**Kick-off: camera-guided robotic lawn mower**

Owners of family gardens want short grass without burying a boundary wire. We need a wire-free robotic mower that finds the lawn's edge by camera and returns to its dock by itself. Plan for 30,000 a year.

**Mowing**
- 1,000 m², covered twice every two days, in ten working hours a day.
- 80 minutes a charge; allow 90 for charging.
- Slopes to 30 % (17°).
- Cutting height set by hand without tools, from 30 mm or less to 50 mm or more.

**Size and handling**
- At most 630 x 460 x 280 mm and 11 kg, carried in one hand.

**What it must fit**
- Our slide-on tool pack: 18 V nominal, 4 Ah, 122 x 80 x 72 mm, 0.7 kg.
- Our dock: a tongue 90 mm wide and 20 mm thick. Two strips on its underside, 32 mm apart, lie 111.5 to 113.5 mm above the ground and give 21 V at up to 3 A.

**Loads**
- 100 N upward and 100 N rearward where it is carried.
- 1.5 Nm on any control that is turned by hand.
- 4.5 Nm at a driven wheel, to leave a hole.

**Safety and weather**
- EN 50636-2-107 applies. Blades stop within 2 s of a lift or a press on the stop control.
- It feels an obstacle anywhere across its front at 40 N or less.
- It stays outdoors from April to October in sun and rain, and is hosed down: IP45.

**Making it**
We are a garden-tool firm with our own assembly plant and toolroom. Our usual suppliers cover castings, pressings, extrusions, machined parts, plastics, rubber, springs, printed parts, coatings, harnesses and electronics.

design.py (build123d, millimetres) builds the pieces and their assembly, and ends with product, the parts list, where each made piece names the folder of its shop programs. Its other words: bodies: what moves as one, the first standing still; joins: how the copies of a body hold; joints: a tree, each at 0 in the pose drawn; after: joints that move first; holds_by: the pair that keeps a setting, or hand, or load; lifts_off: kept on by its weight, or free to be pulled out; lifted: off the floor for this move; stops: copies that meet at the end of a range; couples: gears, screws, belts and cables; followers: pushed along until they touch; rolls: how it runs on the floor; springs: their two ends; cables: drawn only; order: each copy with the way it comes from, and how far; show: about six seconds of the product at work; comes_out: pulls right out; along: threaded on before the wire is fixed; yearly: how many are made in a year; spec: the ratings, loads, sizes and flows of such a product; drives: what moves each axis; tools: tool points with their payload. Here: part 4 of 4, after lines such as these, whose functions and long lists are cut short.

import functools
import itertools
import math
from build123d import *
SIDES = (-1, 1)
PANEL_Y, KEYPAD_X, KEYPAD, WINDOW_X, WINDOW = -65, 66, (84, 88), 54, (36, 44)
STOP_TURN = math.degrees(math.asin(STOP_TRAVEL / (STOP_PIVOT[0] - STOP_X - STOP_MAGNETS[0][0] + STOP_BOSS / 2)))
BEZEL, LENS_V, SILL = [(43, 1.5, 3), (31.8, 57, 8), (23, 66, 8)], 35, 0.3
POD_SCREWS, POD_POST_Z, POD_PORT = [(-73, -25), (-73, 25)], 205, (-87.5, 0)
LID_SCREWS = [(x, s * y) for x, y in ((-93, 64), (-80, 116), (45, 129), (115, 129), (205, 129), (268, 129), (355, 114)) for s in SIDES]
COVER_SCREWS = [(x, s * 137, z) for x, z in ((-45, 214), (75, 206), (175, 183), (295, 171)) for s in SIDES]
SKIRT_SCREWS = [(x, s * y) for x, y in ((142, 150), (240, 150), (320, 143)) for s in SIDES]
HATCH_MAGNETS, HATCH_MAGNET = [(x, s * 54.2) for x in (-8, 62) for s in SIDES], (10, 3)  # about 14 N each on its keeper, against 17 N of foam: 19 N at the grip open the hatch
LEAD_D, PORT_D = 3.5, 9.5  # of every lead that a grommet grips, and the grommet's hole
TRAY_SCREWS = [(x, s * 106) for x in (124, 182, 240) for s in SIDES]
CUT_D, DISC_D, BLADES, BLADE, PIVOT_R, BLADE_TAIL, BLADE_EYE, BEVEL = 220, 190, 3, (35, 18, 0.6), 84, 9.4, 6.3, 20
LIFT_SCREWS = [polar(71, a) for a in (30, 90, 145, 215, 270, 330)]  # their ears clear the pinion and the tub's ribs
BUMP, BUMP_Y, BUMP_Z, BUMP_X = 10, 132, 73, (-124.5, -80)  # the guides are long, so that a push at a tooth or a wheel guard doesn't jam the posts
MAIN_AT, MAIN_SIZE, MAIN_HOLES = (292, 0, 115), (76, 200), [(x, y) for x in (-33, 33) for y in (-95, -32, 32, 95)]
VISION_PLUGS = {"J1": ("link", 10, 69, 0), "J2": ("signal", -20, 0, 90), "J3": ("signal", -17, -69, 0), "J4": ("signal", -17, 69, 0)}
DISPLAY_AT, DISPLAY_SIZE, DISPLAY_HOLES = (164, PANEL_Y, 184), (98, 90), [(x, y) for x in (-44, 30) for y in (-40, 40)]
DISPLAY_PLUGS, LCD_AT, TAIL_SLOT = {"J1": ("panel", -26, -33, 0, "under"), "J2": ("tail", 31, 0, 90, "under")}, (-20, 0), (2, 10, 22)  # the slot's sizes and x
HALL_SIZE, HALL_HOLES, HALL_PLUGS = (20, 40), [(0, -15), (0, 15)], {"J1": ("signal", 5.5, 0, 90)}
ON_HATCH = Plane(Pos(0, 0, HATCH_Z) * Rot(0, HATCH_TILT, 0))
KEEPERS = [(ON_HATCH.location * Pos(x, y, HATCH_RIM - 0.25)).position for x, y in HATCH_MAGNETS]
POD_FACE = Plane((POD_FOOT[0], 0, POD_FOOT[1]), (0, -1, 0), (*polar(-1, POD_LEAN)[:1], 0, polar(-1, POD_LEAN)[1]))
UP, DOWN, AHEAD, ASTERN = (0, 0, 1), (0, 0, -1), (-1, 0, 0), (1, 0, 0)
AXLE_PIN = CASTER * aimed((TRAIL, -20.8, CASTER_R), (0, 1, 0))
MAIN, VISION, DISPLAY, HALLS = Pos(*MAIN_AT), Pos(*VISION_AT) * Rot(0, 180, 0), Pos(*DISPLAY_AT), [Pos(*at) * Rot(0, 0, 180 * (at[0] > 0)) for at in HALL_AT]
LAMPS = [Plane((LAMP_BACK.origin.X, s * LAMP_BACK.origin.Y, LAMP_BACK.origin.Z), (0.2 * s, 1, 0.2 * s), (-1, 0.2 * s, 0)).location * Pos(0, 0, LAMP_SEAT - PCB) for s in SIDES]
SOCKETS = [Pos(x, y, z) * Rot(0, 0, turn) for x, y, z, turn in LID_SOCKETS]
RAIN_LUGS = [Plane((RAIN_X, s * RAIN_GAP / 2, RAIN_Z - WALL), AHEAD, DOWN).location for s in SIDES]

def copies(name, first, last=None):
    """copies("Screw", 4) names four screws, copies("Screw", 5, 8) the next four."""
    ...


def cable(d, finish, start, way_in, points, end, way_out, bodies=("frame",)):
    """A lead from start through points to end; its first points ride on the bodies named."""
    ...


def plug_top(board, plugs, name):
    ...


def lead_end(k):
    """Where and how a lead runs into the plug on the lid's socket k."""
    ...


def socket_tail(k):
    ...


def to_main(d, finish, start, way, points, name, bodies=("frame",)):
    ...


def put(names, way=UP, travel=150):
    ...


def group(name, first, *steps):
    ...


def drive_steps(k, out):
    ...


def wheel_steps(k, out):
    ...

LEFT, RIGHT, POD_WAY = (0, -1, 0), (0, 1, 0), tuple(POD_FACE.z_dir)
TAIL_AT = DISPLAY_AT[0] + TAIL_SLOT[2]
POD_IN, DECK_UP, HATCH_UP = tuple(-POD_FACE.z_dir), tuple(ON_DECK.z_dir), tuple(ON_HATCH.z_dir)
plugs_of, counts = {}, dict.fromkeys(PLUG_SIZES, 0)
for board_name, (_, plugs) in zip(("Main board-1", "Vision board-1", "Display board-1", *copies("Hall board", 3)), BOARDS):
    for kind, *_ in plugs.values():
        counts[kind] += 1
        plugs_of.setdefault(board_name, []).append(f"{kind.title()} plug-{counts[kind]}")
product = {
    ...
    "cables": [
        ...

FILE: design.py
        *[to_main(3.5, "grey rubber", plug_top(hall, HALL_PLUGS, "J1"), UP, [(-56, s * 66, 102), (-36, s * 94, 122), (5, s * 110, 131), (150, s * 111, 134), (268, s * 109, 147), (298, s * 97, 147)], name)
          for hall, s, name in zip(HALLS, SIDES, ("J8", "J9"))],
        to_main(3.5, "grey rubber", plug_top(HALLS[2], HALL_PLUGS, "J1"), UP, [(332, 9, 163), (328, 32, 159), (324, 47, 144)], "J10"),
        to_main(3.5, "white rubber", plug_top(VISION, VISION_PLUGS, "J1"), DOWN, [(-50, 62, 126), (-24, 60, 132), (10, 66, 152), (60, 104, 160), (110, 70, 160), (160, 100, 160), (246, 106, 161), (277, 96, 151)], "J6"),
        to_main(3.5, "white rubber", plug_top(DISPLAY, DISPLAY_PLUGS, "J1"), DOWN, [(130, -96, 160), (100, -88, 154), (84, -70, 152), (102, -54, 152), (140, -68, 152), (190, -98, 158), (258, -103, 160), (281, -95, 149)], "J7"),
        *[cable(LEAD_D, "black rubber", lamp.position, (1, -0.2 * s, 0), [(-76, s * 107, 186), (-44, s * 114, 187), (-31, s * 101, 187)], *lead_end(k)) for k, (lamp, s) in enumerate(zip(LAMPS, SIDES))],
        *[cable(LEAD_D, "black rubber", socket_tail(k), DOWN, [(-62, s * 87, 143), (-46, s * 79, 131)], plug_top(VISION, VISION_PLUGS, name), UP) for k, (s, name) in enumerate(zip(SIDES, ("J3", "J4")))],
        cable(LEAD_D, "black rubber", (POD_FACE.location * Pos(0, LENS_V - 7.5, -14)).position, POD_IN,
              [(-76, 6, 215), (-72, 12, 206), (-83, 7, 190), (*POD_PORT, 181), (*POD_PORT, 174), (-89, 14, 160), (-89, 44, 166), (-78, 64, 180), (-40, 72, 186)], *lead_end(2)),
        cable(LEAD_D, "black rubber", socket_tail(2), DOWN, [(30, 80, 146), (-14, 58, 134), (-29, 26, 126), (-30, 4, 133)], plug_top(VISION, VISION_PLUGS, "J2"), UP),
        cable(0.5, "grey plastic", (TAIL_AT, PANEL_Y, 205.6), DOWN, [(TAIL_AT, PANEL_Y, 190), (TAIL_AT, PANEL_Y, 185)], (DISPLAY_AT[0] + DISPLAY_PLUGS["J2"][1] - 2.7, PANEL_Y, DISPLAY_AT[2] - 1), ASTERN),
        *[cable(1.6, "black rubber", (lug * Pos(11, 0, 1.5)).position, AHEAD, [(284, s * 6, 185), (256, 2 + s * 2, 182), (238 + s, 22, 183 + s), (254, 39 - s, 184 + s)], *lead_end(3)) for lug, s in zip(RAIN_LUGS, SIDES)],
        to_main(LEAD_D, "black rubber", socket_tail(3), DOWN, [(294, 30, 143), (276, 10, 140), (274, -22, 142), (296, -30, 148), (318, -42, 146)], "J11")],
    "order": [
        {"put": ["Tub-1"]}, put("Caster bush-1", DOWN, 20), put("Caster bush-2", UP, 30),
        *[step for k in (1, 2) for step in (group(f"contact {k}", f"Charging contact-{k}", put(f"Contact screw-{k}", AHEAD, 25), put(f"Contact nut-{k}", ASTERN, 25), put(f"Stud seal-{k}", ASTERN, 25)),
                                            put(f"@contact {k}", AHEAD, 30))],
        put(copies("Stud seal", 3, 4), ASTERN, 20), put(copies("Contact nut", 3, 4), ASTERN, 20), put(copies("Dock lug", 2), ASTERN, 20), put(copies("Contact nut", 5, 6), ASTERN, 20),
        group("caster", "Caster fork-1", put("Caster stem-1", UP, 30), put("Stem magnet-1", UP, 10), put("Thrust washer-1", UP, 70), put("Caster wheel-1", DOWN, 70), put("Caster axle-1", LEFT, 55), put("Axle clip-1", tuple(-AXLE_PIN.x_axis.direction), 15)),
        put("Drop spring-1", DOWN, 30), put("@caster", DOWN, 90), put("Stem clip-1", AHEAD, 20), put("Stem cap-1", UP, 40),
        *[step for name in ("Main board-1", *copies("Hall board", 3)) for step in (group(name.lower(), name, put(plugs_of[name], UP, 20)), put("@" + name.lower()))],
        put(copies("Main board screw", len(MAIN_HOLES))), put(copies("Hall board screw", 6)),
        group("front", "Fascia-1", group("left lamp", "Left lens-1", put("Lamp board-1", ASTERN, 10), put("Lamp cap-1", ASTERN, 10), put("Lamp grommet-1", ASTERN, 10)), put("@left lamp", ASTERN, 60),
              group("right lamp", "Right lens-1", put("Lamp board-2", ASTERN, 10), put("Lamp cap-2", ASTERN, 10), put("Lamp grommet-2", ASTERN, 10)), put("@right lamp", ASTERN, 60),
              put(copies("Bumper spring", 2), AHEAD, 40),
              group("comb", "Comb-1", put(copies("Bumper magnet", 2), ASTERN, 10), put(copies("Magnet screw", 2), ASTERN, 20)), put("@comb", AHEAD, 70), put(copies("Bumper washer", 2), ASTERN, 20), put(copies("Bumper screw", 2), ASTERN, 25)),
        put("@front", AHEAD, 60), put(copies("Sealing washer", 4), ASTERN, 15), put(copies("Fascia screw", 4), ASTERN, 25),
        group("motor", "Motor cup-1", put("Motor gasket-1", UP, 100), put(["Blade motor case-1", "Blade motor stator-1", "Blade motor rotor-1", *copies("Blade motor bearing", 2)], UP, 100), put("Hub key-1", ASTERN, 5)),
        group("cutter", "Guide drum-1", put("Lift sleeve-1"), put("@motor"), put("Bellows-1", DOWN, 70), put("Motor plate-1", DOWN, 30), put(copies("Motor screw", 4), DOWN, 30)),
        put("@cutter"), put("Pinion-1"), put("Gear cover-1"), put(copies("Lift screw", len(LIFT_SCREWS))), *drive_steps(1, LEFT), *drive_steps(2, RIGHT), put("Lid seal-1", UP, 70),
        group("vision", "Vision board-1", put(plugs_of["Vision board-1"] + ["Processor-1"], DOWN, 20), put(["Thermal pad-1", *copies("Spreader spacer", 2)], DOWN, 20), put("Heat spreader-1", DOWN, 20),
              put(copies("Spreader screw", 2), DOWN, 20), put(copies("Spreader nut", 2), UP, 20)),
        group("lid", "Lid-1", put(copies("Lead socket", len(SOCKETS)), DOWN, 40), put(copies("Socket nut", len(SOCKETS)), UP, 15), put("Vent-1", UP, 15), put("Hatch pad-1", UP, 30),
              put(copies("Hatch keeper", len(KEEPERS)), UP, 25), put("Terminal gasket-1"), put("Terminal block-1"), put(copies("Terminal screw", 2)), put("Drain seal-1", DOWN, 15),
              put("@vision", DOWN, 90), put(copies("Vision board screw", 4), DOWN, 30)),
        put("@lid", UP, 180), put(copies("Lid screw", len(LID_SCREWS)), UP, 90), put("Dial seal-1", UP, 40), put("Skirt-1", UP, 220), put(copies("Skirt screw", len(SKIRT_SCREWS)), DOWN, 130),
        group("window", "Camera bezel-1", put("Camera glass-1", POD_WAY, 10), put("Camera-1", POD_IN, 20), put(copies("Camera screw", 2), POD_IN, 20)),
        group("pod", "Camera pod-1", put("@window", POD_WAY, 30)),
        group("handle", "Handle tube-1", put("Handle end-1", LEFT, 25), put("Handle end-2", RIGHT, 25)),
        group("display", "Display board-1", put(plugs_of["Display board-1"], DOWN, 15), put("LCD-1", UP, 25)),
        group("button", "Stop button-1", put(copies("Stop magnet", 2), DOWN, 20)),
        group("cover", "Top cover-1", put("Grommet-1", UP, 40), put("Pod gasket-1", UP, 50), put("@pod", UP, 50), put(copies("Pod screw", 2), DOWN, 50), put("@handle", DOWN, 80), put(copies("Handle screw", 2), DOWN, 60),
              put(copies("Stop spring", 2), UP, 30), put("@button", UP, 40), put("Stop lever-1", DOWN, 20), put(copies("Stop screw", 2), DOWN, 30),
              put("Keypad-1", DECK_UP, 25), put("Window-1", DECK_UP, 25), put("Scale ring-1", UP, 15),
              put("@display", DOWN, 60), put(copies("Display board screw", 4), DOWN, 40), put("Display gasket-1", DOWN, 40),
              put("Friction ring-1", UP, 15), put("Knob-1", UP, 40), put("Dial spring-1", DOWN, 40), put("Dial clip-1", DOWN, 20),
              put(copies("Rain washer", 2), UP, 15), put(copies("Rain electrode", 2), UP, 20), put(copies("Rain lug", 2), DOWN, 20), put(copies("Rain nut", 2), DOWN, 20)),
        put(copies("Lead plug", len(SOCKETS)), UP, 20),
        put("@cover", UP, 120),  # with the knob on its first tick and the cutter at its lowest
        put(copies("Cover screw", len(COVER_SCREWS)), DOWN, 190),
        put("Under tray-1", DOWN, 110), put(copies("Tray screw", len(TRAY_SCREWS)), DOWN, 80), put("Shield-1", DOWN, 60), put(copies("Shield washer", 4), DOWN, 40), put(copies("Shield screw", 4), DOWN, 40),
        put("Hub-1", DOWN, 30), put("Hub washer-1", DOWN, 20), put("Hub screw-1", DOWN, 20),
        group("disc", "Disc-1", put(copies("Blade insert", BLADES), DOWN, 15), put(copies("Blade", BLADES), DOWN, 15), put(copies("Blade screw", BLADES), DOWN, 15)),
        put("@disc", DOWN, 40), put(copies("Disc screw", 3), DOWN, 30), *wheel_steps(1, LEFT), *wheel_steps(2, RIGHT), put("Battery-1", UP, 160),
        group("hatch", "Hatch-1", put(copies("Hatch magnet", len(HATCH_MAGNETS)), tuple(-ON_HATCH.z_dir), 25)), put("@hatch", HATCH_UP, 50)],
    "show": [{"move": {"dial": 200}, "seconds": 1.2}, {"light": True, "move": {"roll": 350, "disc": 2160}, "seconds": 2.2, "steady": True},
             {"move": {"roll": 380, "bumper": BUMP, "disc": 2520}, "seconds": 0.4, "steady": True},
             {"move": {"roll": 200, "bumper": 0, "caster.turn": 180, "disc": 3960}, "seconds": 1.4, "steady": True}, {"move": {"stop": STOP_TURN, "disc": 4140}, "seconds": 0.5}, {"move": {"stop": 0}, "seconds": 0.3}],
    "spec": {"size": [570, 410, 252], "grams": 10000, "volts": 18, "watts": 54, "ip": 45, "run_hours": 1.33,
             "loads": [{"on": "Handle tube-1", "newtons": 100, "way": [0, 0, 1]}, {"on": "Handle tube-1", "newtons": 100, "way": [1, 0, 0]}, {"joint": "dial", "newton_metres": 1.5}, {"joint": "left wheel", "newton_metres": 4.5}]},
}
